I need a hand-cranked grabber that straps onto the forearm, for people who have a forearm but no working hand on that side. A therapy club with a teaching workshop will take about 30 a year, lend them out and mend them with hand tools and spares. The user puts it on with the other hand, picks up a fork, pen or brush handle, and has both arms free again. So it has to keep its grip with no hand on it, and it must stay firm on the arm while things are picked up and put down. No batteries.

It should hold 0.25 kg and things up to 25 mm thick, and go from wide open to gripping in six seconds at most. The working end should be at least 100 mm ahead of the arm rest. It should fit forearms up to 85 mm across. However hard somebody cranks, keep the pressure on the skin under 20 kPa, and make it loosen in one move. I want it under 550 g, and packed it goes in a box of 350 x 150 x 200 mm. The club's clip-on tools, also up to 0.25 kg, fit a 25.6 mm plug with two opposite bayonet lugs, 6.5 mm wide, 5 mm long and 1.6 mm proud. The front end has to take those. Use is indoors, with sweat, kitchen splashes and wiping down.

Aim for 180 euros in materials and outside work, with no tooling we can't pay back on 30 a year. We have the usual device workshop: lathes and mills, sheet metal, woodwork, a sewing bench and printers. Outside firms do casting, moulding, laser work, nylon printing, plating and springs.

## Design

**Two jobs that must not share a cord**

Two things get tight here, the cuff and the grip. The payload weighs 2.5 N. Held by friction on two faces at 0.4, it needs 2.5 / (2 x 0.4) = 3.1 N of squeeze. I want about three times that, so 10 N at the finger.

The simplest layout is one crank and one cord for both. A finger short enough to carry wants about 70 N in its tendon, though. Split over two 21.5 mm bands on an 80 mm arm, that is 35 / (0.0215 x 0.040) = 41 kPa, twice the skin limit, and every release of the fork would loosen the cuff. So the crank only laces the cuff, and the finger gets a drive and a lock of its own.

The base is a box of 168 x 70 x 50 mm under the forearm. A pipe carries finger and tool plug out in front, a foam pad lies on top, and the reel rides on the cuff. The finger's drive could hang behind the base, but a 50 mm nut with 23.5 mm of travel and its wheel would make the whole about 405 mm long, even with the tool plug off. The box allows 350, so the drive goes inside, on the pipe's axis.

**The pipe**

The pipe stands 152.5 mm out of the base and the plug adds 31 mm. The finger sets this length. It holds a 25 mm bar about 45 mm ahead of its pivot, and on a pipe 55 mm shorter that bar would sit only about 55 mm ahead of the pad, where 100 are asked for. I take 1 inch schedule 40 PVC, 33.4 mm outside. It weighs about 90 g and costs next to nothing. Aluminium of the same size would be near 170 g and dearer, and a printed tube would have layers to split. The stock bore varies from 25.5 to 26.8 mm, so the front is bored to 27.2 for the plug and for a block with the tendon's sheave.

**Closing the finger**

A lever and cable would be quick but would need a separate lock. A screw that locks itself needs none. The tendon pulls at 7.5 mm radius and the finger swings 104°, so the nut moves 7.5 x 1.815 = 13.6 mm. With a 5 mm lead that is 2.7 turns, or 4.7 to the nut's last stop, squeeze included. At a turn a second this takes under five seconds; a 2.5 mm lead would take over nine. On an 18 mm thread 1.6 mm deep, the lead angle is atan(5 / (π x 16.4)) = 5.5°, low enough to hold even when greased: with flanks and washer, a friction of 0.097 x 8.2 / (8.2 x 1.41 + 11.6) = 0.034 is enough, and greased plastic has about 0.1.

At 0.3 N m on the wheel, a frictionless screw would pull 2π x 0.3 / 0.005 = 377 N. With 45° flanks and a plain washer I count on just under a fifth, about 72 N. That gives 72 x 7.5 = 540 N mm, less up to 40 for the opening spring, so 0.5 N m. The tip's bend is 51 mm out along the link, which makes 10 N.

A hand can easily give the wheel 1.5 N m. So an extension spring, 33 N initial tension and 5.7 N/mm, lies between nut and tendon. With the finger on the pipe the nut has 9.9 mm left to a solid stop, and the tendon sees 33 + 5.7 x 9.9 = 89 N. With the finger held wide open it sees 33 + 5.7 x 23.5 = 167 N, a little less once the cord stretches. The stop takes the rest.

The finger turns on a 2.5 mm pin in a collar. Its tip sits on a hexagon and can be set in 60° steps once its lock screw is backed out.

**A reel that must not become a tourniquet**

Two 1 mm cords run from a 14 mm drum through clear hoses, down two tongues round the arm, and through guides on the base. They are tied together between the guides, so both bands pull alike on a tapered arm. Two and a third turns take in about 117 mm of each.

The limit on tightness has to be in the reel, not in the user's judgement. Three sprung balls between crank and spool slip at 0.16 N m, which is 2 N on a handle at 76 mm. Pawls and journals should take about 0.08 N m of that, which leaves about 5 N in each cord. For the skin I don't count on this loss. Without it, each cord gets 0.16 / 0.0075 / 2 = 10.7 N on the first layer, at 7.5 mm radius, and 9.4 N on the second, at 8.5 mm. The front band narrows to 16 mm. There 10.7 N is 10.7 / (0.016 x 0.040) = 17 kPa on an 80 mm arm, and 9.4 N is 9.4 / (0.016 x 0.030) = 19.6 kPa on a 60 mm wrist.

That is why the balls' springs have only 1.4 N/mm. With 2.7 the clutch would slip at 0.3 N m and, even after the loss, press with 23 and 27 kPa. The ball that holds the release knob has a stiffer spring of its own, so that a light knock doesn't open the cuff. It looks like the other three but for its 6 coils instead of 9. Three of its kind in the clutch would raise the slip to 0.16 x 2.1 / 1.4 = 0.24 N m and the pressure to 19.6 x 1.5 = 29 kPa. So its spares get a dab of paint and a bag of their own, and after each mend of the reel a spring balance on the handle must show the clutch slipping at 2.1 N or less.

Two pawls in a ring of 30 teeth hold the cuff. A sharp tug may put 1.5 N m on the spool, or 57 N on each pawl at 13.25 mm radius, about 9 MPa on its two teeth, where printed nylon yields near 45. A knob on the crank's axis turns a brass shaft through the hollow spool to a cam, which draws both pawls in over 60°.

**Making thirty a year**

Hardly any tooling pays back at this number. Base, lid, reel housing, crank, knob, grip screw and most small blocks are filament prints in PETG; the base has only 15% infill, which keeps mass and cost down. Most lie so that their loaded layers or bearing faces come out well. The finger link lies on its side with layers along the shank, and the crank lies on its top face.

Spool, pawls, cam and draw bar slide under load or have fine teeth, so they are printed in nylon powder. So are the two halves of the cuff: nylon 1 to 1.8 mm thick, printed on edge, bends along its layers. Washers are cut from acetal sheet, the crank's retainer from stainless. The pad is the one moulding, a skinned foam that wipes clean; its mould is the one tool that has to pay back.

Base and lid are long prints that differ in length, so the lid's two rear screws sit in slots of 3.6 x 4.2 mm. One of its two pegs has a slot too, crosswise, for the width. Springs, balls, pins, inserts and screws are bought.

Inserts are brass; springs, balls, pins and screws are stainless, as plated or blackened steel would have to be dried after every splash. Stainless wire is about a tenth softer, and the springs' rates allow for it. Cloth on the pad would soak up sweat, so its straps and tapes are coated webbing, with hook-and-loop sewn on only where the straps close. The liner under the reel is closed-cell foam.

**Putting it together, and getting back in**

The draw bar drops between its rails and the greased grip screw is turned in through the rear wall. Two loose pins in its groove keep it there, and the lid shuts them in. Sheave block, collar, finger and plug go on the pipe at the bench, and the tendon is pushed round the sheave on a nylon leader. The tendon is tied to its spring, then the pipe is laid in and screwed from below.

The reel is a unit of its own, with both cords knotted into the bare spool before it is closed. It is clamped to the cuff. Lid, cradle, pad and straps go on the base, then the cuff with two screws, and crank and knob go on last.

The tendon's length is set by a knot at the finger's hub, reached from outside. For a new tendon, straps and pad come off, then the lid with the cradle on it. The pipe is unscrewed from below and slid 25 mm forward, which bares the spring's loop.

**Check against the brief**

- Payload 0.25 kg: met on paper for thin things, 10 N of grip against 3.1. Thread friction and the 0.4 are estimates, to be tested.
- Things of 25 mm: they fit, but the hold isn't shown. With the finger about 20° above the pipe, a 25 mm bar sits under the tip, about 45 mm ahead of the pivot. Friction must exceed tan 10° = 0.18 or it creeps forward, and to carry 0.25 kg with 10 N it must reach (0.125 + sin 10°) / cos 10° = 0.30. Wet plastic may not, so tip and pipe need a rubber facing, which isn't in the model yet.
- Grip and fit hold by themselves and apart from each other: met, by screw and ratchet. How firmly the cuff sits, with about 5 N in each cord and 0.25 kg on so long a pipe, is to be tested. At the plug's end that tips the cuff with 2.5 x 0.269 = 0.67 N m, and a tool 200 mm out from the plug's root with 2.5 x 0.443 = 1.1 N m, which bands and pad must first be worked out for.
- Six seconds: 4.7 turns at most; to be tested with users.
- 100 mm ahead of the rest: met. The tool plug's end is 172 mm from the pad. The finger's pivot is 75.5 mm ahead of the base and the pad juts out 11 mm, so a 25 mm bar sits 75.5 + 45 - 11 = about 110 mm ahead. The price is a long lever on the cuff.
- Forearm of 85 mm: the open cuff should take about 95; to be tested.
- 20 kPa: not shown. 19.6 kPa on a 60 mm wrist with no loss in the reel leaves only 2%, and the payload's pull on the front band comes on top. The clutch's slip torque hangs on friction and is to be tested. The front band must keep its full 21.5 mm, for 9.4 / (0.0215 x 0.030) = 14.6 kPa before the payload's pull.
- Loosening in one move: met, a sixth of a turn.
- Mass: estimated at 455 to 515 g, at worst only 6% under 550, so open until weighed. If it runs over, lid and cradle must get thinner.
- Box: met with the tool plug off, 339 x 128 x 180 mm with the cuff shut and the crank parked up over the arm. With the plug on it is 370 mm long, so the plug, held by one screw, has to come off for packing and lies beside the pipe.
- Tool plug: met, 25.6 mm with two opposite lugs of 6.5 x 5 x 1.6 mm. A 0.25 kg tool 200 mm out puts 500 / 1280 = 0.4 MPa on its root, of some 20 that printed PETG takes.
- No batteries: met.
- Putting on one-handed: one crank and no buckles; to be tried with users.
- Mending with hand tools: met for what is screwed or pinned; what is glued is one spare each: the cuff's halves, shaft and cam, reel housing and hoses, cradle and snap sockets.
- Splashes and wiping: met. Plastics, brass and stainless don't mind, and pad, straps and tapes wipe clean. Only the hook-and-loop at the straps' ends has to be left to dry.
- Cost: not costed. Stock pipe, prints and bought hardware serve it; some 80 small bought parts, the outside nylon prints and the pad's mould work against it. Whether that mould pays back on 30 a year is open; quotes have to settle both before release.

Some weak spots stay open. The grip has no quick release and has to be wound back; the club must say if that will do, or the nut has to split. A finger jammed wide open sees 167 x 7.5 = 1.25 N m, well over its 0.5 N m of normal duty; the link's 4.6 mm neck has to be worked out for it, and it needs a test. The reel housing's two pegs have only 0.3 mm of play, to keep the spool's journals in line, so a tight pair is eased by hand. The thin nylon of the cuff has to prove its life in bending, once its strain above the screws is worked out.

design.py (build123d, millimetres) builds the pieces and their assembly, and ends with product, the parts list, where each made piece names the folder of its shop programs. Its other words: bodies: what moves as one, the first standing still; joins: how the copies of a body hold; joints: a tree, each at 0 in the pose drawn; after: joints that move first; holds_by: the pair that keeps a setting, or hand, or load; flexible: thin and springy; stops: copies that meet at the end of a range; couples: gears, screws, belts and cables; followers: pushed along until they touch; springs: their two ends; cables: drawn only; order: each copy with the way it comes from, and how far; show: about six seconds of the product at work; comes_out: pulls right out; tube: a soft hose that may be pinched shut; in_place: wound, tied or threaded where it sits; yearly: how many are made in a year; spec: the ratings, loads, sizes and flows of such a product; turn: leaves its place by turning; lead: screwed in along its way; tools: tool points with their payload. Part 1 of 3:

FILE: design.py
"""Forearm-worn grabber. A crank with a slip clutch laces the cuff on the arm; a self-locking screw, turned by a wheel, closes the finger."""
import math

from build123d import *

UP = (Align.CENTER, Align.CENTER, Align.MIN)
DOWN = (Align.CENTER, Align.CENTER, Align.MAX)
CUT = Mode.SUBTRACT

# Fastenings and fits
M3_CLEAR, M3_SINK, INSERT_D, INSERT_L, INSERT_HOLE = 3.4, 6.9, 4, 4, 6.5
SMALL_PILOT, SMALL_CLEAR = 1.7, 2.6  # for tapping screws of 2.2
INSERT_SUNK = 0.15
PEG_D, PEG_H = 2.5, 2
PLAY, SLIDE, LEAD_IN, GLUE_GAP = 0.3, 0.4, 0.4, 0.2
PIN_PRESS = 0.02
CORD_D, KNOT_HOLE = 1, 1.6  # braided UHMWPE; a doubled stopper knot is 3 across

# Pipe: ASTM D1785, 1 inch schedule 40
PIPE_D, PIPE_WALL, PIPE_Z = 33.4, 3.4, 27
PIPE_FRONT, PIPE_REAR = -152.5, 52
PIPE_R, BORE_R = PIPE_D / 2, PIPE_D / 2 - PIPE_WALL
PIPE_SCREWS, PIPE_SCREW_SEAT = (5, 47), 6.5
SEAT_D, SEAT_END = 27.2, -66  # the stock bore is 25.5 to 26.8, so it is bored out for cap and sheave block

# Base and lid
BASE_L, BASE_W, BASE_H, BASE_CORNER = 168, 70, 50, 2
WALL, FRONT_WALL, LID_T = 2, 10, 3
RIM_Z = BASE_H - LID_T
LID_SCREWS = [(x, y) for x in (16, 90, 152) for y in (-30, 30)]
LID_CLEAR, LID_SLOT = 3.6, 0.6  # ISO 273 coarse for M3
SADDLE_X, SADDLE_L, SADDLE_W = 42, 12, 46
LID_PEGS = [(47, -20), (47, 20)]
PLINTHS, PLINTH_W, PLINTH_H = ((12, 62), (114, 162)), 53, 3
PLINTH_Z = BASE_H + PLINTH_H

# Cord guides on the base's far side
GUIDE_Y, GUIDE_H, GUIDE_R, GUIDE_RIM, GUIDE_BORE = 59, 10, 7, 5, 2.6
GUSSET_H, GUSSET_L, GUSSET_T = 30, 16, 3

# Cap: a bayonet plug for tools
CAP_FLANGE, CAP_NOSE_D, CAP_NOSE_L = 5, 25.6, 26
CAP_SPIGOT_D, CAP_SPIGOT_L, CAP_BORE = SEAT_D - PLAY, 21, 17.6
CAP_LUG_L, CAP_LUG_W, CAP_LUG_H, CAP_LUG_ANGLE = 5, 6.5, 1.6, 83
CAP_SCREW = 13  # from the end of the pipe

# Collar and finger
FINGER_LEAN, FINGER_RISE = 25, 40
PIVOT_X, PIVOT_H, PIVOT_D, PIVOT_L = -75.5, 33, 2.5, 26
PIVOT_HOLE = PIVOT_D - PIN_PRESS  # reamed
COLLAR_D, COLLAR_L = 39, 21
LUG_GAP, LUG_T, LUG_R, LUG_BOSS_D = 18.6, 2.4, 2.8, 5.5
HUB_R, HUB_W, LINK_D, LINK_L = 10.5, 9, 9, 38
TENDON_R, TENDON_HOLE, TENDON_END = 7.5, 3, 22
HEX_AF, HEX_FROM, HEX_L, HEX_PLAY = 7.7, 2.7, 2.4, 0.15  # the hexagon that carries the knuckle's torque
LIP_D, LIP_L, LAND_D, NECK_AF, NECK_L = 7.6, 1.5, 5.8, 4.6, 3.2
KNUCKLE_LIFT, KNUCKLE_SEAT, KNUCKLE_BOSS_D, KNUCKLE_SCREW_L = 2.6, 7, 6, 5
UNLOCK = 540  # degrees of the knuckle's screw that clear the land, but not the lip
TIP_D, TIP_FLAT, TIP_TAIL, TIP_RUN, TIP_END = 13.6, 5, 15.5, 21, 20
TIP_SWING, TIP_BEND = 53, 45
TORSION_WIRE, TORSION_R, TORSION_LEG, TORSION_FROM, TORSION_TURN = 0.6, 3.6, 8.5, 135, 1960
TORSION_NEAR, TORSION_FAR = HUB_W / 2 + TORSION_WIRE, LUG_GAP / 2 - TORSION_WIRE
SPRING_PEG_D, SPRING_PEG_H, SPRING_PEG_AT = 2.4, 1.7, 6.5
FINGER_OPEN, FINGER_SHUT = 50, 54

# Sheave block in the pipe
SHEAVE_D, SHEAVE_ROOT, SHEAVE_T, SHEAVE_BORE = 14, 10, 4.5, 4.1
SHEAVE_GROOVE, SHEAVE_CHAMFER = 2, 0.3
SHEAVE_R = (SHEAVE_ROOT + CORD_D) / 2
AXLE_X, AXLE_H, AXLE_D, AXLE_L = PIVOT_X - TENDON_R + SHEAVE_R, SHEAVE_R, 4, 22
BLOCK_L, BLOCK_SLOT = 23, 2

# Grip screw and draw bar: lengths count forward from the base's rear face
WHEEL_D, WHEEL_T, WHEEL_FLUTES, FLUTE_D, FLUTE_DEPTH = 38, 11, 10, 8, 2
WHEEL_WASHER_D, WHEEL_WASHER_T = 28, 1
THREAD_D, THREAD_LEAD, THREAD_DEPTH, THREAD_FROM, SCREW_L = 18, 5, 1.6, 13, 51  # one start, right-handed, flanks at 45 degrees
JOURNAL_L, JOURNAL_BOSS_W = 12, 26
KEEPER_D, KEEPER_L, KEEPER_Y = 3, 30, 8.5
KEEPER_SEAT = RIM_Z - PLAY - KEEPER_L  # the lid shuts the pins in
BAR_OPEN, BAR_SHUT = (TENDON_R * math.radians(a) for a in (FINGER_OPEN, FINGER_SHUT))
BAR_REAR, BAR_L, BAR_D, BAR_END = 29, 50, 24, 10  # with the finger shut, 10 mm of stroke are left for the grip spring
NUT_L, NUT_RELIEF = 18, 4
KEEL_T, RAIL_T, RAIL_H = 4, 3, 8
GRIP_WIRE, GRIP_COIL_R, GRIP_COILS, GRIP_SPRING_L, LOOP_SLOT = 2, 5.5, 19, 62, 3
ANCHOR_D, ANCHOR_L, ANCHOR_PILOT, ANCHOR_SEAT, ANCHOR_SEAT_D = 2.9, 16, 2.3, 8, 6  # the tapping screw in the grip spring's loop
ANCHOR_EDGE = 4.5  # from the bar's front face
ANCHOR_AT = BAR_REAR + BAR_L - ANCHOR_EDGE

PAD_X, PAD_Y, PAD_TURN = 90, 13.5, -8
PAD_UNDER, PAD_VALLEY, RIM_Y, RIM_H, RIM_R = 54.5, 65, 29.5, 65, 7
PAD_W = 2 * (RIM_Y + RIM_R)
TROUGH_R = (RIM_Y ** 2 + (RIM_H - PAD_VALLEY) ** 2 - RIM_R ** 2) / (2 * (RIM_R + RIM_H - PAD_VALLEY))
PAD_FLAT, PAD_SHOULDER = 66, 85  # half lengths: of one section, and of the full height
PAD_ROWS = [(-36.4, 85, 81), (-35.7, 91, 87), (-34, 95.5, 91.5), (-31.5, 97.5, 93.5), (-27.5, 94.5, 91.5), (-23, 89.5, 87.5), (-17.5, 86.5, 86), (-12, 86, 86), (-6, 86, 87),
            (0, 86, 88.5), (6, 86, 90), (12, 85.5, 91), (17.5, 85, 92), (23, 86, 92.5), (27.5, 88, 93), (31.5, 89.5, 93), (34, 90.5, 93), (35.7, 91, 92.5),
            (36.4, 90.5, 91.5)]  # across, length to the front, length to the rear
CRADLE_L, CRADLE_W, CRADLE_T, CRADLE_LEAN = 163, 44, 3.4, 22
CRADLE_SCREWS = [(x, y) for x in (-34, 34) for y in (-12, 3)]
SNAP_LUG_L, SNAP_LUG_W, SNAP_LUG_H, SNAP_LUG_COVER, SNAP_HOLE = 13, 11, 11, 3.2, 4
SNAP_D, SNAP_Z, SNAP_GRIP, SNAP_POST, SOCKET_D, SOCKET_L = 15, 59.7, 6.5, 3.4, 6, 4.5
SNAPS = [(-1, 17), (-1, -13), (1, -13)]  # end, across
STRAP_X, STRAP_W, STRAP_T, STRAP_TAIL, TAPE_T = 52.5, 25, 1, 48, 0.5
STRAP_SLOPE, STRAP_FLAT, STRAP_UNDER_R, STRAP_RIM_R, STRAP_TAIL_R = 26.5, 1.5, 10, 7.7, 3
STRAP_TROUGH_R = (RIM_Y - STRAP_FLAT * math.cos(math.radians(STRAP_SLOPE))) / math.sin(math.radians(STRAP_SLOPE)) - STRAP_RIM_R
STRAP_TROUGH_Z = RIM_H + (STRAP_RIM_R + STRAP_TROUGH_R) * math.cos(math.radians(STRAP_SLOPE)) - STRAP_FLAT * math.sin(math.radians(STRAP_SLOPE))
STRAP_DROP = RIM_H - PLINTH_Z - 1.5 * STRAP_T - STRAP_TAIL_R
STRAP_PATH = [(STRAP_TAIL + RIM_Y + STRAP_RIM_R - STRAP_UNDER_R, 90, STRAP_UNDER_R),  # flat, then bend angle and middle radius
              (STRAP_FLAT, 90 + STRAP_SLOPE, STRAP_RIM_R),
              (STRAP_FLAT, -2 * STRAP_SLOPE, STRAP_TROUGH_R),
              (STRAP_FLAT, 90 + STRAP_SLOPE, STRAP_RIM_R),
              (STRAP_DROP, -90, STRAP_TAIL_R),
              (STRAP_TAIL - RIM_Y - STRAP_RIM_R - STRAP_TAIL_R, 0, 0)]
TAPE_FROM = 8  # degrees before the bottom of the trough
TROUGH_TAPE_PATH = [(0, 25, STRAP_TROUGH_R - (STRAP_T + TAPE_T) / 2)]
RIM_TAPE_PATH = [(STRAP_DROP, -105, STRAP_RIM_R + (STRAP_T + TAPE_T) / 2)]

# Cuff, laid out flat: u along the arm, s round it from the middle of the reel
CUFF_X, CUFF_L, BAND_W = 85.5, 123, 21.5
WEB_T, BAND_T = 1, 1.8
REEL_TILT, ARCH_Z, ARCH_R = 30, 52.5, 46
FLAT_NEAR, FLAT_FAR, CUFF_FOOT, CUFF_END = -12, 21, -104, 82
CUFF_SEAM = 13  # under the reel and the bands
ARCH_END = FLAT_NEAR - ARCH_R * math.radians(90 - REEL_TILT)
CURL_FRONT, CURL_REAR = 33.5, 53
BAND_IN, BAND_MID = CUFF_L / 2 - BAND_W, (CUFF_L - BAND_W) / 2
SIDE_WINDOW = [(19.5, 0), (BAND_IN, 20), (BAND_IN, -21)]
NEAR_EDGE = [(0, -23.5), (10, -33), (20, -43), (30, -54.5), (BAND_IN, -69)]
FAR_EDGE = [(0, 20), (10, 30), (20, 40), (30, 50), (BAND_IN, 60)]
FRONT_EDGE = [(CUFF_L / 2 + 0.2, 22), (61, 36), (59, 50), (56.5, 64), (56, CUFF_END + 5)]  # the front band narrows toward its end
NEAR_STRIP, FAR_STRIP, BEAD_T = -85, (68, 80), 2.4
EDGE_TAB, EDGE_TAB_W = (40, 46), 2
CUFF_SCREW_Z, SPACER_L = 22, 3.5
FIN_T, FIN_RIM = 2, 1.5
TUBE_D, TUBE_BORE = 6.4, 4.3  # 1/4 inch PVC hose
FINS = {-1: [(25.5, 28.5, 7, 44, 21), (48.5, 55, 4, 0, 16), (48.3, 79.5, 4, 0, 16)],  # u, s, height of the hole, heading, width
        1: [(31, 26, 7, 48, 19), (BAND_MID, 61, 4, 0, 21), (BAND_MID, 79.5, 4, 0, 21)]}
TUBE_RUN = {-1: [(39, 41.5, 5)], 1: [(45, 41, 5)]}
TUBE_TAIL = {-1: [(48.3, 83.5, 4)], 1: [(49.5, 88, 2.5), (49, 98, -3), (51, 110, -13), (53, 118, -22)]}
WRAP_D, WRAP_L, TIE_W, TIE_HEAD = 7.2, 11, 2.4, 105
TIE_TAIL = [(-3, -1, -3), (-6.5, -7, -11), (-10, -24, -17)]
CUFF_ROOT_Z, CUFF_OPENING, FLAP_ROOT, FLAP_OPENING, TUBE_OPENING = 26, 40, 19, 34, 26
TONGUE_W, TONGUE_CORNER, EYE_H, EYE_L = 21, 6, 2, 4
TONGUES = {-1: (48.3, CUFF_END, 0, 24, CURL_FRONT, 59),  # u, s of the root, dive, bend, its radius, straight length
           1: (BAND_MID, 37, 6, 97, 23, 77)}
TONGUE_EYES = (30, 4)  # from the free end

# Reel: heights count from the face of the cuff
REEL_D, REEL_BASE_H, HOUSING_TOP, HOUSING_BORE = 45, 7.2, 26, 32.6
EARS, EAR_R = [(-20.2, 17.5), (20.2, 17.5)], 3.5
REEL_SCREWS, BACKING_T, LINER_T, LINER_OVER = [(-17.5, -7.4), (17.5, -7.4)], 4, 4, 1
HOUSING_SCREW_R, HOUSING_SCREW_SEAT, HOUSING_PEGS = 19.2, 2.5, (65, 115)
HOUSING_SCREW_ANGLES = (0, 180, 270)
TUBE_ANGLES, TUBE_H, TUBE_SEAT, TUBE_BOSS_R, TUBE_BOSS_W = {-1: 132, 1: 42}, 13.6, 18, 23.7, 10
DECK_Z, HUB_D, FOOT_D, FOOT_Z, RING_D = 19.8, 28, 9, 6.5, 12.4  # the spool's two journals
WASHER_D, WASHER_BORE, WASHER_T = 44, HUB_D + 2 * PLAY, 2
SHAFT_D, SHAFT_W, SHAFT_SQUARE, SHAFT_EYE = 4.5, 2.5, 2.5, 1.5
SPOOL_Z, SPOOL_R, DRUM_D, SHAFT_BORE = REEL_BASE_H + PLAY, HOUSING_BORE / 2 - PLAY, 14, SHAFT_D + PLAY
SKIRT_TOP, DRUM_Z, DRUM_TOP, FLANGE_TOP = 10.3, 11.5, 15.7, DECK_Z - PLAY
TEETH, TOOTH_ROOT, TOOTH_TIP = 30, 14, 12.5
KNOT_R, KNOT_D, KNOT_Z, FIRST_LAYER = 10, 5, 19, 540
POST_D, CRANK_SCREW_R, RETAINER_D, RETAINER_T = 14, 4.7, 19, 1
CAM_Z, CAM_T, CAM_FLOOR, CAM_R, CAM_RAMP, RELEASE = 0, 3.5, 1.1, 15.3, 50, 60
CAM_TOP, CAM_LUG_R, CAM_LUG_OVER = FOOT_Z - PLAY, 21, 8
PAWL_TAIL_W, PAWL_OUT = 5, 24.6
PAWL_Z, PAWL_W, PAWL_T, PAWL_IN, PAWL_SHOULDER, PAWL_LIFT = CAM_Z + CAM_T + PLAY, 7, 3.1, 8.5, 21.4, 2
PAWL_ANGLES = (228, 312)
PAWL_PIN, PAWL_PIN_D = 11.5, 3.6
PAWL_SLOT, PAWL_PILLAR_D = 1.4, 2
STUD_R, STUD_SEAT, STUD_BOSS_D, NYLOC_H, NUT_H = 38, 1.1, 9, 4, 2.4
PAWL_WIRE, PAWL_COIL_R, PAWL_LOOP_R, PAWL_COILS = 0.5, 2, 2.4, 10
LOOP_H = STUD_SEAT + NYLOC_H + PAWL_WIRE / 2

# Crank, handle and knob
CRANK_Z, CRANK_T, CRANK_HUB_R, CRANK_R, CRANK_TURN = HOUSING_TOP + WASHER_T + PLAY, 4, 22, 76, 3
CRANK_TOP = CRANK_Z + CRANK_T
CRANK_SIDE, CRANK_TIP_R = [(20.4, 8), (19, 27), (16.2, 43), (12, 58.5), (8.6, 68.5)], 5.4
HANDLE_D, HANDLE_L, HANDLE_SLEEVE = 10, 15, 15.5
SLEEVE_D, SLEEVE_WALL = 4, 0.45
KNOB_Z, KNOB_D, KNOB_RIM, KNOB_DOME = CRANK_TOP + PLAY, 40, 1.6, 5
WING_L, WING_T, WING_H, WING_BLEND, WING_TURN = 41, 4.4, 13.5, 3, 73.5
KNOB_PIN_D, KNOB_PIN_L, KNOB_PIN_H, KNOB_PIN_SEAT = 1.4, 5, 6.5, 2.4  # ISO 8746 grooved pin
KNOB_RECESS, SOCKET_PLAY = 2.9, 0.15
SHAFT_Z, SHAFT_L = CAM_Z + 1.2, 44.5
SHAFT_FOOT, SHAFT_NECK = CAM_TOP - SHAFT_Z, KNOB_Z + KNOB_RECESS - SHAFT_Z
SHAFT_HOLE = KNOB_Z + KNOB_PIN_H - SHAFT_Z
CRANK_STROKE = 840

# Sprung balls: three are the slip clutch between crank and spool, one is the knob's detent
BALL_D, DIMPLE_DEPTH, DIMPLE_SLOPE = 3, 1, 35
BALL_WIRE, BALL_SPRING_L = 0.4, 8
BALL_OUT = BALL_D / 2 / math.cos(math.radians(DIMPLE_SLOPE)) - DIMPLE_DEPTH  # from the dimpled face to the seated ball's centre
BALL_LIFT = BALL_D / 2 - BALL_OUT
BALL_SPRING_AT = math.sqrt((BALL_D / 2) ** 2 - (BALL_D / 2 - BALL_WIRE) ** 2)
CLUTCH_R, CLUTCH_ANGLES, CLUTCH_DIMPLES = 11, (90, 210, 330), 12
DETENT_R, DETENT_ANGLE = 19, 90

# Frames
PIPE = Location((0, 0, PIPE_Z))
FINGER = PIPE * Rot(-FINGER_LEAN, 0, 0)
PIVOT = FINGER * Pos(PIVOT_X, 0, PIVOT_H)
LINK = PIVOT * Rot(0, FINGER_RISE, 0)
KNUCKLE = LINK * Pos(-LINK_L, 0, 0)
CAP = FINGER * Pos(PIPE_FRONT, 0, 0)
PAD = Location((PAD_X, PAD_Y, 0), (0, 0, PAD_TURN))
REEL = Location((CUFF_X, ARCH_R - WEB_T - BASE_W / 2, ARCH_Z), (REEL_TILT, 0, 0)) * Pos(0, -FLAT_NEAR, ARCH_R)
CRANK = REEL * Rot(0, 0, CRANK_TURN)
KNOB = REEL * Rot(0, 0, WING_TURN)
PAWLS = [REEL * Rot(0, 0, a) for a in PAWL_ANGLES]
FLIP, TO_NEAR, TO_FAR, TO_REAR = Rot(180, 0, 0), Rot(90, 0, 0), Rot(-90, 0, 0), Rot(0, 90, 0)
GRIP = PIPE * Pos(BASE_L, 0, 0) * Rot(0, -90, 0)  # z points forward, x up
ANCHOR = Pos(ANCHOR_SEAT, 0, ANCHOR_AT) * TO_REAR  # in the grip screw's frame; z points up
GRIP_SPRING = PIPE * Pos(BASE_L - ANCHOR_AT + ANCHOR_D / 2 - GRIP_SPRING_L, 0, 0)  # the inside of its front loop
CLUTCH_BALLS = [Rot(0, 0, CRANK_TURN + a) * Pos(CLUTCH_R, 0, CRANK_Z - BALL_OUT) * FLIP for a in CLUTCH_ANGLES]  # in the reel; z points at the spring
DETENT_BALL = Rot(0, 0, DETENT_ANGLE) * Pos(DETENT_R, 0, CAM_Z + CAM_T + BALL_OUT)
GUIDES = {side: CUFF_X + side * tongue[0] for side, tongue in TONGUES.items()}


def polar(r, angle):
    return r * math.cos(math.radians(angle)), r * math.sin(math.radians(angle))


def point(frame, x=0, y=0, z=0):
    return (frame * Pos(x, y, z)).position


def way(frame, x=0, y=0, z=0):
    return (point(frame, x, y, z) - frame.position).normalized()


def bore(d, depth, lead=LEAD_IN):
    """The room of a hole that goes down from z = 0, with a lead-in at its mouth."""
    with BuildPart(mode=Mode.PRIVATE) as hole:
        with BuildSketch(Plane.XZ):
            Polygon((0, 0), (0, -depth), (d / 2, -depth), (d / 2, -lead), (d / 2 + lead, 0), align=None)
        revolve(axis=Axis.Z)
    return hole.part


def peg():
    with BuildPart(mode=Mode.PRIVATE) as pin:
        Cylinder(PEG_D / 2, PEG_H, align=UP)
        chamfer(pin.edges().sort_by(Axis.Z)[-1], LEAD_IN)
    return pin.part


def dimple():
    """The room of a ball's seat in a face at z = 0."""
    with BuildPart(mode=Mode.PRIVATE) as seat:
        Cone(0, DIMPLE_DEPTH / math.tan(math.radians(DIMPLE_SLOPE)), DIMPLE_DEPTH, align=DOWN)
    return seat.part


def ball_hole():
    """The room of a ball and its spring, from the ball's centre along z."""
    with BuildPart(mode=Mode.PRIVATE) as hole:
        with Locations((0, 0, BALL_SPRING_AT + BALL_SPRING_L)):
            Cylinder((BALL_D + SLIDE) / 2, BALL_SPRING_AT + BALL_SPRING_L + BALL_OUT, align=DOWN)
    return hole.part


def sector(radius, start, end):
    with BuildSketch(mode=Mode.PRIVATE) as face:
        with BuildLine():
            arc = CenterArc((0, 0), radius, start, end - start)
            Polyline(arc @ 1, (0, 0), arc @ 0)
        make_face()
    return face.sketch


# ---------------------------------------------------------------- base

def guide_place(side):
    """The centre of the cord's bend in a guide."""
    return Pos(GUIDES[side] - side * GUIDE_R, GUIDE_Y, GUIDE_H) * TO_NEAR


def make_base():
    with BuildPart() as base:
        with BuildSketch():
            with Locations((BASE_L / 2, 0)):
                RectangleRounded(BASE_L, BASE_W, BASE_CORNER)
        extrude(amount=BASE_H)
        fillet(base.edges().group_by(Axis.Z)[-1], 1.2)
        chamfer(base.edges().group_by(Axis.Z)[0], LEAD_IN)
        with Locations((FRONT_WALL, 0, RIM_Z)):  # step for the lid
            Box(BASE_L, BASE_W + 2, LID_T + 1, align=(Align.MIN, Align.CENTER, Align.MIN), mode=CUT)
        with BuildSketch(Plane.XY.offset(WALL)):  # the room, between screw bosses and pipe saddle
            with Locations(((FRONT_WALL + BASE_L - WALL) / 2, 0)):
                Rectangle(BASE_L - FRONT_WALL - WALL, BASE_W - 2 * WALL)
            for x, y in LID_SCREWS:
                with Locations((x, math.copysign(BASE_W / 2, y))):
                    SlotCenterToCenter(BASE_W - 2 * abs(y), 8, rotation=90, mode=CUT)
            with Locations((SADDLE_X + SADDLE_L / 2, 0)):
                RectangleRounded(SADDLE_L, SADDLE_W, 2, mode=CUT)
                Rectangle(WALL, BASE_W, mode=CUT)
            with Locations((BASE_L, 0)):  # boss for the grip screw
                RectangleRounded(2 * JOURNAL_L, JOURNAL_BOSS_W, 2, mode=CUT)
        extrude(amount=BASE_H, mode=CUT)
        for radius, length in ((PIPE_R + PLAY / 2, PIPE_REAR), (BORE_R + PLAY, SADDLE_X + SADDLE_L)):  # pipe bed and its stop
            with BuildSketch(Plane.YZ):
                with Locations((0, PIPE_Z + PLAY / 2 + BASE_H / 2)):
                    SlotCenterToCenter(BASE_H, 2 * radius, rotation=90)
            extrude(amount=length, mode=CUT)
        with Locations(*[(x, 0, 0) for x in PIPE_SCREWS]):
            Cylinder(M3_CLEAR / 2, PIPE_Z, align=UP, mode=CUT)
            Cylinder(3.2, PIPE_SCREW_SEAT, align=UP, mode=CUT)
        with Locations(*[(CUFF_X + u, -BASE_W / 2 + WALL / 2, WALL) for u in (-BAND_MID, BAND_MID)]):  # bosses for the cuff
            Box(9, 8, CUFF_SCREW_Z + 3, align=(Align.CENTER, Align.MIN, Align.MIN))
        with Locations(*[Pos(CUFF_X + u, -BASE_W / 2, CUFF_SCREW_Z) * TO_NEAR for u in (-BAND_MID, BAND_MID)]):
            add(bore(INSERT_D, INSERT_HOLE, 0.2), mode=CUT)
        with BuildSketch(Plane.XY.offset(WALL)):  # rails for the draw bar's keel; their closed end is its front stop
            stop, rear = BASE_L - BAR_REAR - BAR_L - BAR_OPEN, BASE_L - JOURNAL_L
            with Locations((rear, 0)):
                Rectangle(rear - stop + 2 * RAIL_T, KEEL_T + 2 * (PLAY + RAIL_T), align=(Align.MAX, Align.CENTER))
                Rectangle(rear - stop, KEEL_T + 2 * PLAY, align=(Align.MAX, Align.CENTER), mode=CUT)
        extrude(amount=RAIL_H)
        with BuildSketch(Plane(GRIP)):  # the grip screw's bearing, with a roof that prints clean
            radius = (THREAD_D + SLIDE) / 2
            Circle(radius)
            Rectangle(radius, radius, rotation=-45, align=(Align.MIN, Align.MIN))
        extrude(amount=JOURNAL_L, mode=CUT)
        with Locations(GRIP * FLIP):
            add(bore(THREAD_D, 1, 0.8), mode=CUT)
        with Locations(*[(BASE_L - JOURNAL_L / 2, y, RIM_Z) for y in (-KEEPER_Y, KEEPER_Y)]):  # keeper pins, which are pushed out from below
            add(bore(KEEPER_D + PLAY, RIM_Z - KEEPER_SEAT), mode=CUT)
            Cylinder(1, RIM_Z, align=DOWN, mode=CUT)
        for side, x in GUIDES.items():  # cord guides: they stand out past the pad, on a gusset through the wall
            middle, wall = x - side * (GUIDE_R - GUIDE_RIM) / 2, BASE_W / 2 - WALL / 2
            with BuildSketch():
                with Locations((middle, BASE_W / 2 - WALL)):
                    lug = Rectangle(GUIDE_R + GUIDE_RIM, GUIDE_Y + GUIDE_RIM + WALL - BASE_W / 2, align=(Align.CENTER, Align.MIN))
                fillet(lug.vertices().group_by(Axis.Y)[-1], BASE_CORNER)
            extrude(amount=GUIDE_H)
            with BuildSketch(Plane.YZ.offset(middle)):
                Polygon((wall - GUSSET_L, WALL), (wall + GUSSET_L, WALL), (wall + GUSSET_L, GUIDE_H), (wall, GUSSET_H), align=None)
            extrude(amount=GUSSET_T / 2, both=True)
            with Locations(guide_place(side)):
                Torus(GUIDE_R, GUIDE_BORE / 2, mode=CUT)
            with Locations((x, GUIDE_Y, GUIDE_H)):
                Cone(GUIDE_BORE / 2 - 0.3, GUIDE_BORE, 2, align=DOWN, mode=CUT)
        with Locations(*[(x, y, RIM_Z) for x, y in LID_SCREWS]):
            add(bore(INSERT_D, INSERT_HOLE, 0.2), mode=CUT)
        with Locations(*[(x, y, RIM_Z) for x, y in LID_PEGS]):
            add(peg())
    return base.part


def make_lid():
    with BuildPart() as lid:
        with BuildSketch(Plane.XY.offset(RIM_Z)) as plan:
            with Locations((FRONT_WALL + PLAY, 0)):
                Rectangle(BASE_L - FRONT_WALL - PLAY, BASE_W, align=(Align.MIN, Align.CENTER))
            fillet(plan.vertices().group_by(Axis.X)[-1], BASE_CORNER)
        extrude(amount=LID_T)
        fillet([e for e in lid.edges().group_by(Axis.Z)[-1] if e.center().X > FRONT_WALL + 1], 1.2)
        with BuildSketch(Plane.XY.offset(BASE_H)):  # plinths under the cradle
            for start, end in PLINTHS:
                with Locations(((start + end) / 2, 0)):
                    RectangleRounded(end - start, PLINTH_W, 2)
        extrude(amount=PLINTH_H)
        fillet(lid.edges().group_by(Axis.Z)[-1], 1.5)
        with BuildSketch(Plane.XY.offset(RIM_Z)):
            with Locations(*LID_SCREWS[:-2]):
                Circle(LID_CLEAR / 2)
            with Locations(*LID_SCREWS[-2:]):  # the rear screws sit in slots, as two long prints differ in length
                SlotCenterToCenter(LID_SLOT, LID_CLEAR)
        extrude(amount=LID_T, mode=CUT)
        with Locations(*[point(PAD, x, y, PLINTH_Z) for x, y in CRADLE_SCREWS]):
            add(bore(INSERT_D, LID_T + PLINTH_H, 0.2), mode=CUT)
        with BuildSketch(Plane.XY.offset(RIM_Z)):  # the near peg places the lid; the far one, in a slot, keeps it square
            with Locations(LID_PEGS[0]):
                Circle((PEG_D + SLIDE) / 2)
            with Locations(LID_PEGS[1]):
                SlotCenterToCenter(LID_SLOT, PEG_D + SLIDE, rotation=90)
        extrude(amount=PEG_H + 0.6, mode=CUT)
        chamfer(lid.edges(Select.LAST).group_by(Axis.Z)[0], LEAD_IN)
    return lid.part


def make_sheave():
    with BuildPart() as sheave:
        with BuildSketch(Plane.XZ):
            inner, rim, root, half = SHEAVE_BORE / 2, SHEAVE_D / 2, SHEAVE_ROOT / 2, SHEAVE_T / 2
            Polygon((inner, -half), (rim, -half), (rim, half), (inner, half), align=None)
            with Locations((root, 0)):
                Rectangle(rim, SHEAVE_GROOVE, align=(Align.MIN, Align.CENTER), mode=CUT)
        revolve(axis=Axis.Z)
        rims = [e for e in sheave.edges().filter_by(GeomType.CIRCLE) if e.radius > root + 1 and abs(e.arc_center.Z) > 1.5]
        chamfer(rims, SHEAVE_CHAMFER)
    return sheave.part


def tube(d, wall, length):
    with BuildPart() as piece:
        with BuildSketch():
            Circle(d / 2)
            Circle(d / 2 - wall, mode=CUT)
        extrude(amount=length)
    return piece.part


# ---------------------------------------------------------------- grip screw

def thread_turn(radius, way):
    """One turn of the thread's groove, in a screw (way 1) or a nut (-1); radius is that of the groove's floor."""
    flat, depth = THREAD_LEAD / 2 - THREAD_DEPTH, THREAD_DEPTH + 0.2
    with BuildPart(mode=Mode.PRIVATE) as turn:
        with BuildLine():
            Helix(THREAD_LEAD, THREAD_LEAD, radius)
        with BuildSketch(Plane.XZ):
            Polygon(*[(radius, -flat / 2), (radius + way * depth, -flat / 2 - depth), (radius + way * depth, flat / 2 + depth), (radius, flat / 2)][::way], align=None)
        sweep(is_frenet=True)
    return turn.part


def make_grip_screw():
    """: fluted wheel, journal and coarse thread in one piece. Its lead angle of 5.5 degrees locks itself."""
    crest, root, neck = THREAD_D / 2, THREAD_D / 2 - THREAD_DEPTH, KEEPER_Y - KEEPER_D / 2 - PLAY
    with BuildPart() as screw:
        with BuildSketch(Plane.XY.offset(-WHEEL_WASHER_T)) as wheel:
            Circle(WHEEL_D / 2)
            with PolarLocations((WHEEL_D + FLUTE_D) / 2 - FLUTE_DEPTH, WHEEL_FLUTES):
                Circle(FLUTE_D / 2, mode=CUT)
            fillet(wheel.vertices(), 1.5)
        extrude(amount=-WHEEL_T)
        chamfer([e for k in (0, -1) for e in screw.edges().group_by(Axis.Z)[k]], 0.6)
        with BuildSketch(Plane.XZ):  # the keeper pins lie in the journal's groove
            middle, half = JOURNAL_L / 2, 0.7
            Polygon((0, -WHEEL_WASHER_T), (crest, -WHEEL_WASHER_T), (crest, middle - half - crest + neck), (neck, middle - half), (neck, middle + half),
                    (crest, middle + half + crest - neck), (crest, SCREW_L - 2), (crest - 2, SCREW_L), (0, SCREW_L), align=None)
        revolve(axis=Axis.Z)
        groove = thread_turn(root, 1)
        for z in range(THREAD_FROM, SCREW_L + THREAD_LEAD, THREAD_LEAD):
            add(Pos(0, 0, z) * groove, mode=CUT)
    return screw.part


def make_draw_bar():
    """: the grip screw's nut. Its keel runs between the base's rails, and the grip spring hangs in a slot of its front wall."""
    crest, front = THREAD_D / 2 + SLIDE, BAR_REAR + BAR_L
    with BuildPart() as bar:
        with BuildSketch(Plane.XY.offset(BAR_REAR)):
            Circle(BAR_D / 2)
            Rectangle(PIPE_Z - WALL - PLAY, KEEL_T, align=(Align.MAX, Align.CENTER))
        extrude(amount=BAR_L)
        chamfer(bar.edges().filter_by(Axis.Z).group_by(Axis.X)[0], 0.8)
        with Locations((0, 0, BAR_REAR)):  # relief: the bar stops on the base's boss before the nut reaches the thread's end
            Cylinder(crest + 0.2, NUT_RELIEF, align=UP, mode=CUT)
        with Locations(Pos(0, 0, BAR_REAR + NUT_RELIEF) * FLIP):
            add(bore(2 * (crest - THREAD_DEPTH), NUT_L, 0.8), mode=CUT)
        with Locations((0, 0, BAR_REAR + NUT_L)):  # room for the screw's end, open at the top
            Cylinder(crest + 0.2, BAR_L - NUT_L - BAR_END, align=UP, mode=CUT)
        with Locations((0, 0, front - BAR_END)):
            Box(BAR_D, BAR_D / 2, BAR_L - NUT_L - BAR_END - 4, align=(Align.MIN, Align.CENTER, Align.MAX), mode=CUT)
        with Locations((0, 0, front)):  # slot for the spring's loop, which its floor keeps against the screw
            Box(LOOP_SLOT, 2 * (GRIP_COIL_R + SLIDE) + GRIP_WIRE, ANCHOR_EDGE + ANCHOR_D / 2 + GRIP_WIRE + SLIDE, align=DOWN, mode=CUT)
        with Locations(ANCHOR):
            add(bore(ANCHOR_PILOT, ANCHOR_L + 1.5, 0.3), mode=CUT)
            Cylinder(ANCHOR_SEAT_D / 2, BAR_D / 2, align=UP, mode=CUT)
        groove = thread_turn(crest, -1)
        for z in range(THREAD_FROM, BAR_REAR + NUT_L + THREAD_LEAD, THREAD_LEAD):
            add(Pos(0, 0, z + THREAD_LEAD / 2) * groove, mode=CUT)
    return bar.part


def make_wheel_washer():
    return tube(WHEEL_WASHER_D, (WHEEL_WASHER_D - THREAD_D - SLIDE) / 2, WHEEL_WASHER_T)


# ---------------------------------------------------------------- pipe and finger

PIPE_HOLES = [  # mouth, way in, diameter, depth
    *[((x, 0, -PIPE_R), (0, 0, 1), INSERT_D, PIPE_WALL + 2) for x in PIPE_SCREWS],
    *[(tuple(point(Rot(-FINGER_LEAN, 0, 0), *at)), tuple(way(FINGER, *along)), d, depth) for at, along, d, depth in (
        ((PIPE_FRONT + CAP_SCREW, 0, PIPE_R), (0, 0, -1), M3_CLEAR, PIPE_WALL + 2),
        ((PIVOT_X - TENDON_R, 0, PIPE_R), (0, 0, -1), TENDON_HOLE, PIPE_WALL + 2),
        ((PIVOT_X, 0, -PIPE_R), (0, 0, 1), M3_CLEAR, PIPE_WALL + 2))]]


def make_pipe():
    with BuildPart() as pipe:
        with BuildSketch(Plane.YZ.offset(PIPE_FRONT)):
            Circle(PIPE_R)
            Circle(BORE_R, mode=CUT)
        extrude(amount=PIPE_REAR - PIPE_FRONT)
        with Locations(Pos(PIPE_FRONT, 0, 0) * Rot(0, -90, 0)):
            add(bore(SEAT_D, SEAT_END - PIPE_FRONT), mode=CUT)
        for mouth, along, d, depth in PIPE_HOLES:
            with Locations(Plane(mouth, z_dir=along)):
                Cylinder(d / 2, depth, align=UP, mode=CUT)
    return pipe.part


def make_cap():
    with BuildPart() as cap:
        nose, spigot, inner, front = CAP_NOSE_D / 2, CAP_SPIGOT_D / 2, CAP_BORE / 2, -CAP_FLANGE - CAP_NOSE_L
        with BuildSketch():
            Polygon((front, inner), (CAP_SPIGOT_L, inner), (CAP_SPIGOT_L, spigot - 1), (CAP_SPIGOT_L - 1, spigot), (0, spigot), (0, PIPE_R),
                    (0.8 - CAP_FLANGE, PIPE_R), (-CAP_FLANGE, PIPE_R - 0.8), (-CAP_FLANGE, nose), (front + LEAD_IN, nose), (front, nose - LEAD_IN), align=None)
        revolve(axis=Axis.X)
        with BuildSketch(Plane.YZ.offset(front)):  # bayonet lugs
            with PolarLocations(nose, 2, 90 + CAP_LUG_ANGLE):
                RectangleRounded(2 * CAP_LUG_H, CAP_LUG_W, 0.6)
        extrude(amount=CAP_LUG_L)
        with Locations((CAP_SCREW, 0, spigot)):
            Cylinder(INSERT_D / 2, spigot, align=DOWN, mode=CUT)
    return cap.part


def make_sheave_block():
    """: it takes sheave and axle outside the pipe. The pocket's round floor leads a tendon that is pushed in from above round the sheave."""
    radius, pocket = (SEAT_D - PLAY) / 2, SHEAVE_D + 2 * PLAY
    with BuildPart() as block:
        with BuildSketch(Plane.YZ.offset(SEAT_END)):
            Circle(radius)
        extrude(amount=-BLOCK_L)
        chamfer(block.edges().filter_by(GeomType.CIRCLE), 0.2)
        with BuildSketch(Plane.XZ):
            with Locations((AXLE_X, AXLE_H + radius / 2)):
                SlotCenterToCenter(radius, pocket, rotation=90)
        extrude(amount=SHEAVE_T / 2 + PLAY, both=True, mode=CUT)
        with Locations(Pos(AXLE_X, 0, AXLE_H) * TO_NEAR):
            Cylinder((AXLE_D + 0.2) / 2, SEAT_D, mode=CUT)
        with Locations(Pos(SEAT_END, 0, -0.3) * TO_REAR):
            add(bore(M3_CLEAR, SEAT_END - AXLE_X), mode=CUT)
        with Locations(Pos(PIVOT_X, 0, -radius) * FLIP):
            Cylinder(INSERT_D / 2, INSERT_HOLE, align=DOWN, mode=CUT)
        with Locations((SEAT_END - BLOCK_L, 0, 0)):  # a screwdriver in this slot lines it up with the collar's screw
            Box(2 * BLOCK_SLOT, radius, BLOCK_SLOT, mode=CUT)
    return block.part


def make_collar():
    """The origin lies on the pipe's axis, under the finger's pivot."""
    foot = math.sqrt((COLLAR_D / 2) ** 2 - (LUG_GAP / 2 + LUG_T) ** 2)
    with BuildPart() as collar:
        with BuildSketch(Plane.YZ):
            Circle(COLLAR_D / 2)
        extrude(amount=COLLAR_L / 2, both=True)
        for side in (-1, 1):
            with BuildSketch(Plane.XZ.offset(side * LUG_GAP / 2)):  # lug
                slant = math.degrees(math.atan2(COLLAR_L / 2, PIVOT_H - foot) - math.asin(LUG_R / math.hypot(COLLAR_L / 2, PIVOT_H - foot)))
                x, z = polar(LUG_R, slant)
                Polygon((-COLLAR_L / 2, foot - 1), (COLLAR_L / 2, foot - 1), (COLLAR_L / 2, foot), (x, PIVOT_H + z), (-x, PIVOT_H + z), (-COLLAR_L / 2, foot), align=None)
                with Locations((0, PIVOT_H)):
                    Circle(LUG_R)
            extrude(amount=side * LUG_T)
            with BuildSketch(Plane.XZ.offset(side * LUG_GAP / 2)):  # boss that spaces the hub
                with Locations((0, PIVOT_H)):
                    Circle(LUG_BOSS_D / 2)
            extrude(amount=-side * ((LUG_GAP - HUB_W) / 2 - PLAY))
        x, z = torsion_leg(-1, SPRING_PEG_AT, (TORSION_WIRE + SPRING_PEG_D) / 2)
        with Locations(Pos(x, LUG_GAP / 2, PIVOT_H + z) * TO_NEAR):  # spring peg
            Cylinder(SPRING_PEG_D / 2, SPRING_PEG_H, align=UP)
        with Locations(TO_REAR):
            Cylinder(PIPE_R + PLAY / 2, COLLAR_L, mode=CUT)
        chamfer([e for e in collar.edges().filter_by(GeomType.CIRCLE) if abs(e.radius - PIPE_R - PLAY / 2) < 0.01], LEAD_IN)
        with Locations(Pos(0, 0, PIVOT_H) * TO_NEAR):
            Cylinder(PIVOT_HOLE / 2, PIVOT_L, mode=CUT)
        with Locations((-TENDON_R, 0, 0)):
            Cylinder(TENDON_HOLE / 2, COLLAR_D, align=UP, mode=CUT)
        Cylinder(M3_CLEAR / 2, COLLAR_D, align=DOWN, mode=CUT)
    return collar.part


def make_finger_link():
    """The origin is the pivot; the link points along -x."""
    with BuildPart() as link:
        with BuildSketch(Plane.XZ):  # hub, with a flat back
            Circle(HUB_R)
            with Locations((0, LINK_D / 2 + 0.1)):
                Rectangle(2 * HUB_R, HUB_R, align=(Align.CENTER, Align.MIN), mode=CUT)
        extrude(amount=HUB_W / 2, both=True)
        with BuildSketch():  # shank and spigot; the lip keeps the unlocked tip on
            shank, land, lip = LINK_D / 2 - 0.1, LAND_D / 2, LIP_D / 2
            shoulder, stop = HEX_FROM - LINK_L, -LINK_L - KNUCKLE_LIFT - 1.5
            Polygon((0, 0), (0, shank), (shoulder + LEAD_IN, shank), (shoulder, shank - LEAD_IN), (shoulder, land), (stop, land), (stop, lip),
                    (stop - LIP_L + 0.7, lip), (stop - LIP_L, lip - 0.7), (stop - LIP_L, 0), align=None)
        revolve(axis=Axis.X)
        for start, length, across in ((shoulder, HEX_L, HEX_AF), (-LINK_L - NECK_L / 2, NECK_L, NECK_AF)):  # hexagon, and the neck for the screw's end
            with BuildSketch(Plane.YZ.offset(start)):
                Circle(LINK_D)
                RegularPolygon(across / 2, 6, major_radius=False, mode=CUT)
            extrude(amount=length, mode=CUT)
        with BuildSketch(Plane.XZ):  # tendon groove, open along the tendon's line with the finger shut
            end = Rot(0, 0, 180 - TENDON_END)
            Polygon((0, 0), *[tuple(point(end, TENDON_R + 1.2, run))[:2] for run in (0, 2 * HUB_R)], polar(2 * HUB_R, 290), align=None)
            Circle(TENDON_R - CORD_D / 2, mode=CUT)
        extrude(amount=0.9, both=True, mode=CUT)
        x, z = polar(TENDON_R + 0.3, 180 - TENDON_END)
        with Locations(Pos(x, -0.9, z) * TO_FAR):  # the tendon's knot lies on the far face
            Cylinder(KNOT_HOLE / 2, HUB_W, align=UP, mode=CUT)
        x, z = torsion_leg(1, SPRING_PEG_AT, (TORSION_WIRE + SPRING_PEG_D) / 2)
        with Locations(Rot(0, -FINGER_RISE, 0) * Pos(x, HUB_W / 2, z) * TO_FAR):  # spring peg
            Cylinder(SPRING_PEG_D / 2, SPRING_PEG_H, align=UP)
        with Locations(TO_NEAR):
            Cylinder((PIVOT_D + PLAY) / 2, HUB_W, mode=CUT)
    return link.part


def torsion_leg(end, length, out=0):
    """x and z from the pivot of a point on the torsion spring's moving (1) or fixed (-1) leg."""
    at = point(Rot(0, 0, TORSION_FROM if end > 0 else TORSION_FROM - TORSION_TURN), TORSION_R + out, end * length)
    return at.X, at.Y


def make_finger_tip():
    """The origin is the knuckle; the tip runs along -x and turns up."""
    run, rise = polar(TIP_END, TIP_BEND)
    with BuildPart() as tip:
        with BuildLine(Plane.XZ):
            Polyline((TIP_TAIL, 0), (-TIP_RUN, 0), (-TIP_RUN - run, rise))
        with BuildSketch(Plane.YZ.offset(TIP_TAIL)):
            Circle(TIP_D / 2)
        sweep(transition=Transition.ROUND)
        fillet(tip.faces().sort_by(Axis.X)[-1].edges(), 4)
        chamfer(tip.faces().filter_by(GeomType.PLANE).sort_by(Axis.X)[0].edges(), LEAD_IN)
        with Locations((0, TIP_FLAT, 0)):  # the flat that lies on the printer's bed
            Box(100, TIP_D, 100, align=(Align.CENTER, Align.MIN, Align.CENTER), mode=CUT)
        Cylinder(KNUCKLE_BOSS_D / 2, KNUCKLE_SEAT, align=UP)  # the screw takes up the hexagon's play; its head seats here before it can dent the neck deeply
        socket = Rot(0, 0, -TIP_SWING)
        with Locations(socket * TO_REAR):  # bore for the link's lip and shank
            Cylinder((LIP_D + 0.2) / 2, 2 * TIP_D, mode=CUT)
            with Locations((0, 0, HEX_FROM + HEX_L)):
                Cylinder(LINK_D / 2, 2 * TIP_D, align=UP, mode=CUT)
        with BuildSketch(Plane(socket * Location(Plane.YZ.offset(HEX_FROM)))):  # hexagon socket
            RegularPolygon((HEX_AF + HEX_PLAY) / 2, 6, major_radius=False)
        extrude(amount=HEX_L, mode=CUT)
        Cylinder(INSERT_D / 2, TIP_D, align=UP, mode=CUT)
    return tip.part


# ---------------------------------------------------------------- pad

def pad_heights(y):
    """Underside, widest line and top of the pad, y from its middle."""
    y, under_r = abs(y), RIM_H - PAD_UNDER
    if y < RIM_Y * TROUGH_R / (TROUGH_R + RIM_R):
        top = PAD_VALLEY + TROUGH_R - math.sqrt(TROUGH_R ** 2 - y ** 2)
    else:
        top = RIM_H + math.sqrt(RIM_R ** 2 - (y - RIM_Y) ** 2)
    under = RIM_H - math.sqrt(under_r ** 2 - max(y + under_r - PAD_W / 2, 0) ** 2)
    return under, PAD_UNDER + 3.5 + (under_r - 3.5) * (2 * y / PAD_W) ** 2, top

def snap_place(end, y):
    """On the cradle's leaning end, z pointing out along the snap."""
    x = CRADLE_L / 2 - (SNAP_Z - PLINTH_Z) * math.tan(math.radians(CRADLE_LEAN))
    return Pos(end * x, y, SNAP_Z) * Rot(0, end * (90 - CRADLE_LEAN), 0)


def cradle_blank():
    with BuildPart(mode=Mode.PRIVATE) as blank:
        with BuildSketch(Plane.YZ):
            with Locations((0, PLINTH_Z)):
                Trapezoid(CRADLE_W, CRADLE_T, 86, align=(Align.CENTER, Align.MIN))
        extrude(amount=CRADLE_L / 2, both=True)
        for end, y in SNAPS:  # lugs for the snaps
            with BuildSketch(Plane.XY.offset(PLINTH_Z)):
                with Locations((end * (CRADLE_L - SNAP_LUG_L) / 2, y)):
                    RectangleRounded(SNAP_LUG_L, SNAP_LUG_W, 2)
            extrude(amount=SNAP_LUG_H, taper=3)
        with Locations(Pos(0, 0, PAD_VALLEY + TROUGH_R) * TO_REAR):  # their tops follow the pad's trough
            Cylinder(TROUGH_R + SNAP_LUG_COVER, CRADLE_L, mode=CUT)
        with BuildSketch(Plane.XZ):
            with Locations((0, PLINTH_Z)):
                Trapezoid(CRADLE_L, SNAP_LUG_H + 1, 90 - CRADLE_LEAN, align=(Align.CENTER, Align.MIN))
        extrude(amount=CRADLE_W, both=True, mode=Mode.INTERSECT)
    return blank.part


def make_cradle():
    """: a flat, closed plate under the pad, which leaves the foam its thickness."""
    with BuildPart() as cradle:
        add(cradle_blank())
        with Locations((-STRAP_X, 0, PLINTH_Z), (STRAP_X, 0, PLINTH_Z)):  # ways for the straps
            Box(STRAP_W + 1, CRADLE_W + 2, STRAP_T + 0.4, align=UP, mode=CUT)
        with Locations(*[(x, y, PLINTH_Z + CRADLE_T) for x, y in CRADLE_SCREWS]):
            add(bore(M3_CLEAR, CRADLE_T, (M3_SINK - M3_CLEAR) / 2), mode=CUT)
        with Locations(*[point(PAD.inverse(), x, y, PLINTH_Z) for x, y in LID_SCREWS]):  # a driver reaches the lid's screws through the cradle
            Cylinder(3.2, RIM_H, align=UP, mode=CUT)
        with Locations(*[snap_place(*snap) for snap in SNAPS]):
            add(bore(SOCKET_D + GLUE_GAP, SOCKET_L, 0.2), mode=CUT)
    return cradle.part


def pad_skin():
    with BuildPart(mode=Mode.PRIVATE) as skin:
        for y, front, rear in PAD_ROWS:
            under, mid, top = pad_heights(y)
            with BuildSketch(Plane.XZ.offset(-y)):
                with BuildLine():
                    Line((-PAD_FLAT, top), (PAD_FLAT, top))
                    for end, half, first, last in ((1, rear, top, under), (-1, front, under, top)):
                        shoulder = min(half, PAD_SHOULDER)
                        run = lambda z: [(end * PAD_FLAT, z), (end * (shoulder - 4), z), (end * shoulder, z), (end * half, mid + 0.6 * (z - mid)), (end * half, mid)]
                        Bezier(*run(first))
                        Bezier(*run(last)[::-1])
                    Line((PAD_FLAT, under), (-PAD_FLAT, under))
                make_face()
        loft()
    return skin.part


def snap_seats():
    return [snap_place(*snap) * Pos(0, 0, SNAP_GRIP) for snap in SNAPS]


def pad_moulding():
    with BuildPart(mode=Mode.PRIVATE) as moulding:
        add(pad_skin())
        add(cradle_blank(), mode=CUT)
        with Locations(*snap_seats()):  # seats for the caps, wide enough to draw along the pad
            Cone(SNAP_D / 2 + 0.2, SNAP_D / 2 + 5, 6, align=UP, mode=CUT)
    return moulding.part


def make_pad():
    with BuildPart() as pad:
        add(pad_moulding())
        with Locations(*snap_seats()):
            Cylinder(SNAP_HOLE / 2, SNAP_GRIP, align=DOWN, mode=CUT)
    return pad.part


def band(path, thickness, width):
    """A strip that starts along +x, lying on z = 0, and follows flats and bends."""
    with BuildPart() as strip:
        here = Location((0, thickness / 2, 0))
        with BuildSketch(Plane.XZ):
            for flat, angle, radius in path:
                if flat:
                    with Locations(here):
                        Rectangle(flat, thickness, align=(Align.MIN, Align.CENTER))
                here = here * Pos(flat, 0, 0)
                if angle:
                    centre = math.copysign(radius, angle)
                    turned = [here * Pos(0, centre, 0) * Rot(0, 0, angle * k / 2) * Pos(0, -centre, 0) for k in range(3)]
                    left, right = ([point(p, 0, side * thickness / 2) for p in turned] for side in (1, -1))
                    with BuildLine():
                        ThreePointArc(*left)
                        Line(left[2], right[2])
                        ThreePointArc(*right)
                        Line(left[0], right[0])
                    make_face()
                    here = turned[2]
        extrude(amount=width / 2, both=True)
    return strip.part


def make_pad_strap():
    return band(STRAP_PATH, STRAP_T, STRAP_W)


def make_trough_tape():
    return band(TROUGH_TAPE_PATH, TAPE_T, STRAP_W)


def make_rim_tape():
    return band(RIM_TAPE_PATH, TAPE_T, STRAP_W)


# ---------------------------------------------------------------- cuff

def on_cuff(u, s, lift=0):
    """A place on the cuff's outer face, in the reel's frame: y runs round the arm, z points outward."""
    if s > FLAT_FAR:
        radius = CURL_FRONT if u < 0 else CURL_REAR
        return Pos(u, FLAT_FAR, -radius) * Rot(-math.degrees((s - FLAT_FAR) / radius), 0, 0) * Pos(0, 0, radius + lift)
    if s >= FLAT_NEAR:
        return Pos(u, s, lift)
    turn = math.degrees((FLAT_NEAR - max(s, ARCH_END)) / ARCH_R)
    return Pos(u, FLAT_NEAR, -ARCH_R) * Rot(turn, 0, 0) * Pos(0, min(s - ARCH_END, 0), ARCH_R + lift)


def cuff_section(u, start, end, low, high):
    """The cuff's section at u, from start to end round the arm, between two heights over its face."""
    stations = [start, *(s for s in (ARCH_END, FLAT_NEAR, FLAT_FAR) if start < s < end), end]
    at = lambda s, lift: tuple(on_cuff(u, s, lift).position)[1:]
    with BuildSketch(Plane.YZ.offset(u), mode=Mode.PRIVATE) as section:
        with BuildLine():
            for a, b in zip(stations, stations[1:]):
                for lift in (low, high):
                    if b > FLAT_FAR or ARCH_END < b <= FLAT_NEAR:
                        ThreePointArc(at(a, lift), at((a + b) / 2, lift), at(b, lift))
                    else:
                        Line(at(a, lift), at(b, lift))
            Line(at(start, low), at(start, high))
            Line(at(end, low), at(end, high))
        make_face()
    return section.sketch


def cuff_window(side, facing, edge, corners):
    """The room of a window: a curved edge and straight corners on the cuff, seen square to the cuff at facing."""
    plane = Plane(on_cuff(side * 0.001, facing))
    flat = lambda u, s: (side * u, plane.to_local_coords(on_cuff(side, s).position).Y)
    with BuildPart(mode=Mode.PRIVATE) as window:
        with BuildSketch(Plane((0, plane.origin.Y, plane.origin.Z), plane.x_dir, plane.z_dir).offset(3)):
            with BuildLine():
                Spline(*[flat(*p) for p in edge])
                Polyline(*[flat(*p) for p in (edge[-1], *corners, edge[0])])
            make_face()
        extrude(amount=-28)
    return window.part


def fin_place(side, u, s, height, heading, width):
    return on_cuff(side * u, s) * Rot(0, 0, -side * heading)


def tube_path(side):
    """The middle line of a guide tube: from its socket in the housing, through the three fins."""
    socket = Rot(0, 0, TUBE_ANGLES[side])
    first, *others = [on_cuff(side * u, s, height).position for u, s, height, *_ in FINS[side]]
    free = lambda run: [on_cuff(side * u, s, lift).position for u, s, lift in run]
    mouth, out = point(socket, TUBE_BOSS_R, 0, TUBE_H), way(socket, 1)
    points = [mouth, first, *free(TUBE_RUN[side]), *others, *free(TUBE_TAIL[side])]
    return Edge.make_line(point(socket, TUBE_SEAT, 0, TUBE_H), mouth), Edge.make_spline(points, [out, (points[-1] - points[-2]).normalized()])


def fins(side):
    """Fins on the cuff's face, with holes in line with the guide tube."""
    path = tube_path(side)[1]
    with BuildPart(mode=Mode.PRIVATE) as guides:
        for fin in FINS[side]:
            height, half, rim = fin[2], fin[4] / 2, TUBE_D / 2 + PLAY + FIN_RIM
            with BuildSketch(Plane(fin_place(side, *fin) * TO_NEAR)):
                with BuildLine():
                    x, z = polar(rim, 25)
                    ThreePointArc((x, height + z), (0, height + rim), (-x, height + z))
                    for k in (-1, 1):
                        Bezier((k * x, height + z), (k * (x + 1.5), height + z - 3.2), (k * (half - 2), 1), (k * half, 0.6))
                    Polyline((-half, 0.6), (-half, -3), (half, -3), (half, 0.6))
                make_face()
            extrude(amount=FIN_T / 2, both=True)
            hole = point(fin_place(side, *fin), 0, 0, height)
            with Locations(Plane(hole, z_dir=path.tangent_at(hole))):
                Cylinder(TUBE_D / 2 + PLAY, 10, mode=CUT)
        extrude(cuff_section(side * (CUFF_L / 2 + 2), 10, CUFF_END + 3, -5, -WEB_T / 2), CUFF_L / 2, dir=(-side, 0, 0), mode=CUT)
    return guides.part


def cuff_web(start, end):
    """The crossed straps and bands between two stations; each half has its own curl."""
    with BuildPart(mode=Mode.PRIVATE) as web:
        for side in (-1, 1):
            with BuildPart():
                extrude(cuff_section(side * CUFF_L / 2, start, end, -WEB_T, 0), CUFF_L / 2, dir=(-side, 0, 0))
                add(cuff_window(side, -50, NEAR_EDGE, [(BAND_IN, NEAR_STRIP), (0, NEAR_STRIP)]), mode=CUT)
                add(cuff_window(side, 50, FAR_EDGE, [(BAND_IN, CUFF_END + 5), (0, CUFF_END + 5)]), mode=CUT)
                if side < 0:
                    add(cuff_window(side, 50, FRONT_EDGE, [(CUFF_L, CUFF_END + 5), (CUFF_L, FRONT_EDGE[0][1])]), mode=CUT)
                with BuildSketch(Plane.XY.offset(1)):
                    Polygon(*[(side * u, s) for u, s in SIDE_WINDOW[::-side]], align=None)
                extrude(amount=-6, mode=CUT)
    return web.part


def make_cuff():
    """The near half. The outer layer of its bands laps over the flap."""
    with BuildPart() as cuff:
        add(cuff_web(CUFF_FOOT, CUFF_SEAM - 0.1))
        for side in (-1, 1):
            extrude(cuff_section(side * CUFF_L / 2, CUFF_FOOT, FLAT_FAR, 0, BAND_T - WEB_T), BAND_W, dir=(-side, 0, 0))
        extrude(cuff_section(-BAND_IN, NEAR_STRIP - 2, NEAR_STRIP + 0.5, -WEB_T / 2, BEAD_T - WEB_T), 2 * BAND_IN, dir=(1, 0, 0))  # bead on the near strip
        with BuildPart():  # seats for the spring studs
            with Locations(*[(*polar(STUD_R, a), STUD_SEAT) for a in PAWL_ANGLES]):
                Cylinder(STUD_BOSS_D / 2, 8, align=DOWN)
            extrude(cuff_section(-BAND_IN, -40, FLAT_NEAR, -9, -WEB_T / 2), 2 * BAND_IN, dir=(1, 0, 0), mode=CUT)
        with Locations(*[(*polar(STUD_R, a), -WEB_T) for a in PAWL_ANGLES]):
            Cylinder(M3_CLEAR / 2, 10, mode=CUT)
            Cylinder(3.1, 6, align=DOWN, mode=CUT)
        with Locations(*REEL_SCREWS):
            Cylinder(M3_CLEAR / 2, 4, mode=CUT)
        with Locations(*[on_cuff(u, ARCH_END - ARCH_Z + CUFF_SCREW_Z) for u in (-BAND_MID, BAND_MID)]):
            Cylinder(M3_CLEAR / 2, 6, mode=CUT)
    return cuff.part


def tongue_root(side):
    """x runs along the tongue, and z = 0 is its face toward the arm."""
    u, s, dive, *_ = TONGUES[side]
    return on_cuff(side * u, s, -WEB_T - (PLAY if dive else 0)) * Rot(0, 0, 90) * Rot(0, dive, 0)


def tongue_end(side):
    *_, bend, radius, length = TONGUES[side]
    return tongue_root(side) * Pos(0, 0, WEB_T - radius) * Rot(0, bend, 0) * Pos(length, 0, radius - WEB_T)


def tongue_eyes(side):
    return [tongue_end(side) * Pos(-back, 0, WEB_T + EYE_H) * TO_REAR for back in TONGUE_EYES]


def tongue(side):
    """: it carries a band on round the arm's far side, under the cord, which runs through its eyes."""
    *_, bend, radius, length = TONGUES[side]
    strip = band([(0, -bend, radius - WEB_T / 2), (length - TONGUE_W / 2, 0, 0)], WEB_T, TONGUE_W)
    with BuildPart(mode=Mode.PRIVATE) as part:
        add(tongue_root(side) * strip)
        with BuildSketch(Plane(tongue_end(side))) as end:
            Rectangle(TONGUE_W / 2, TONGUE_W, align=(Align.MAX, Align.CENTER))
            fillet(end.vertices().group_by(Axis.X)[-1], TONGUE_CORNER)
        extrude(amount=WEB_T)
        with BuildSketch(*[Plane(eye) for eye in tongue_eyes(side)]):
            Circle(GUIDE_BORE / 2 + 1.2)
            Rectangle(EYE_H + WEB_T / 2, GUIDE_BORE + 2.4, align=(Align.MIN, Align.CENTER))
            Circle(GUIDE_BORE / 2, mode=CUT)
        extrude(amount=EYE_L / 2, both=True)
    return part.part
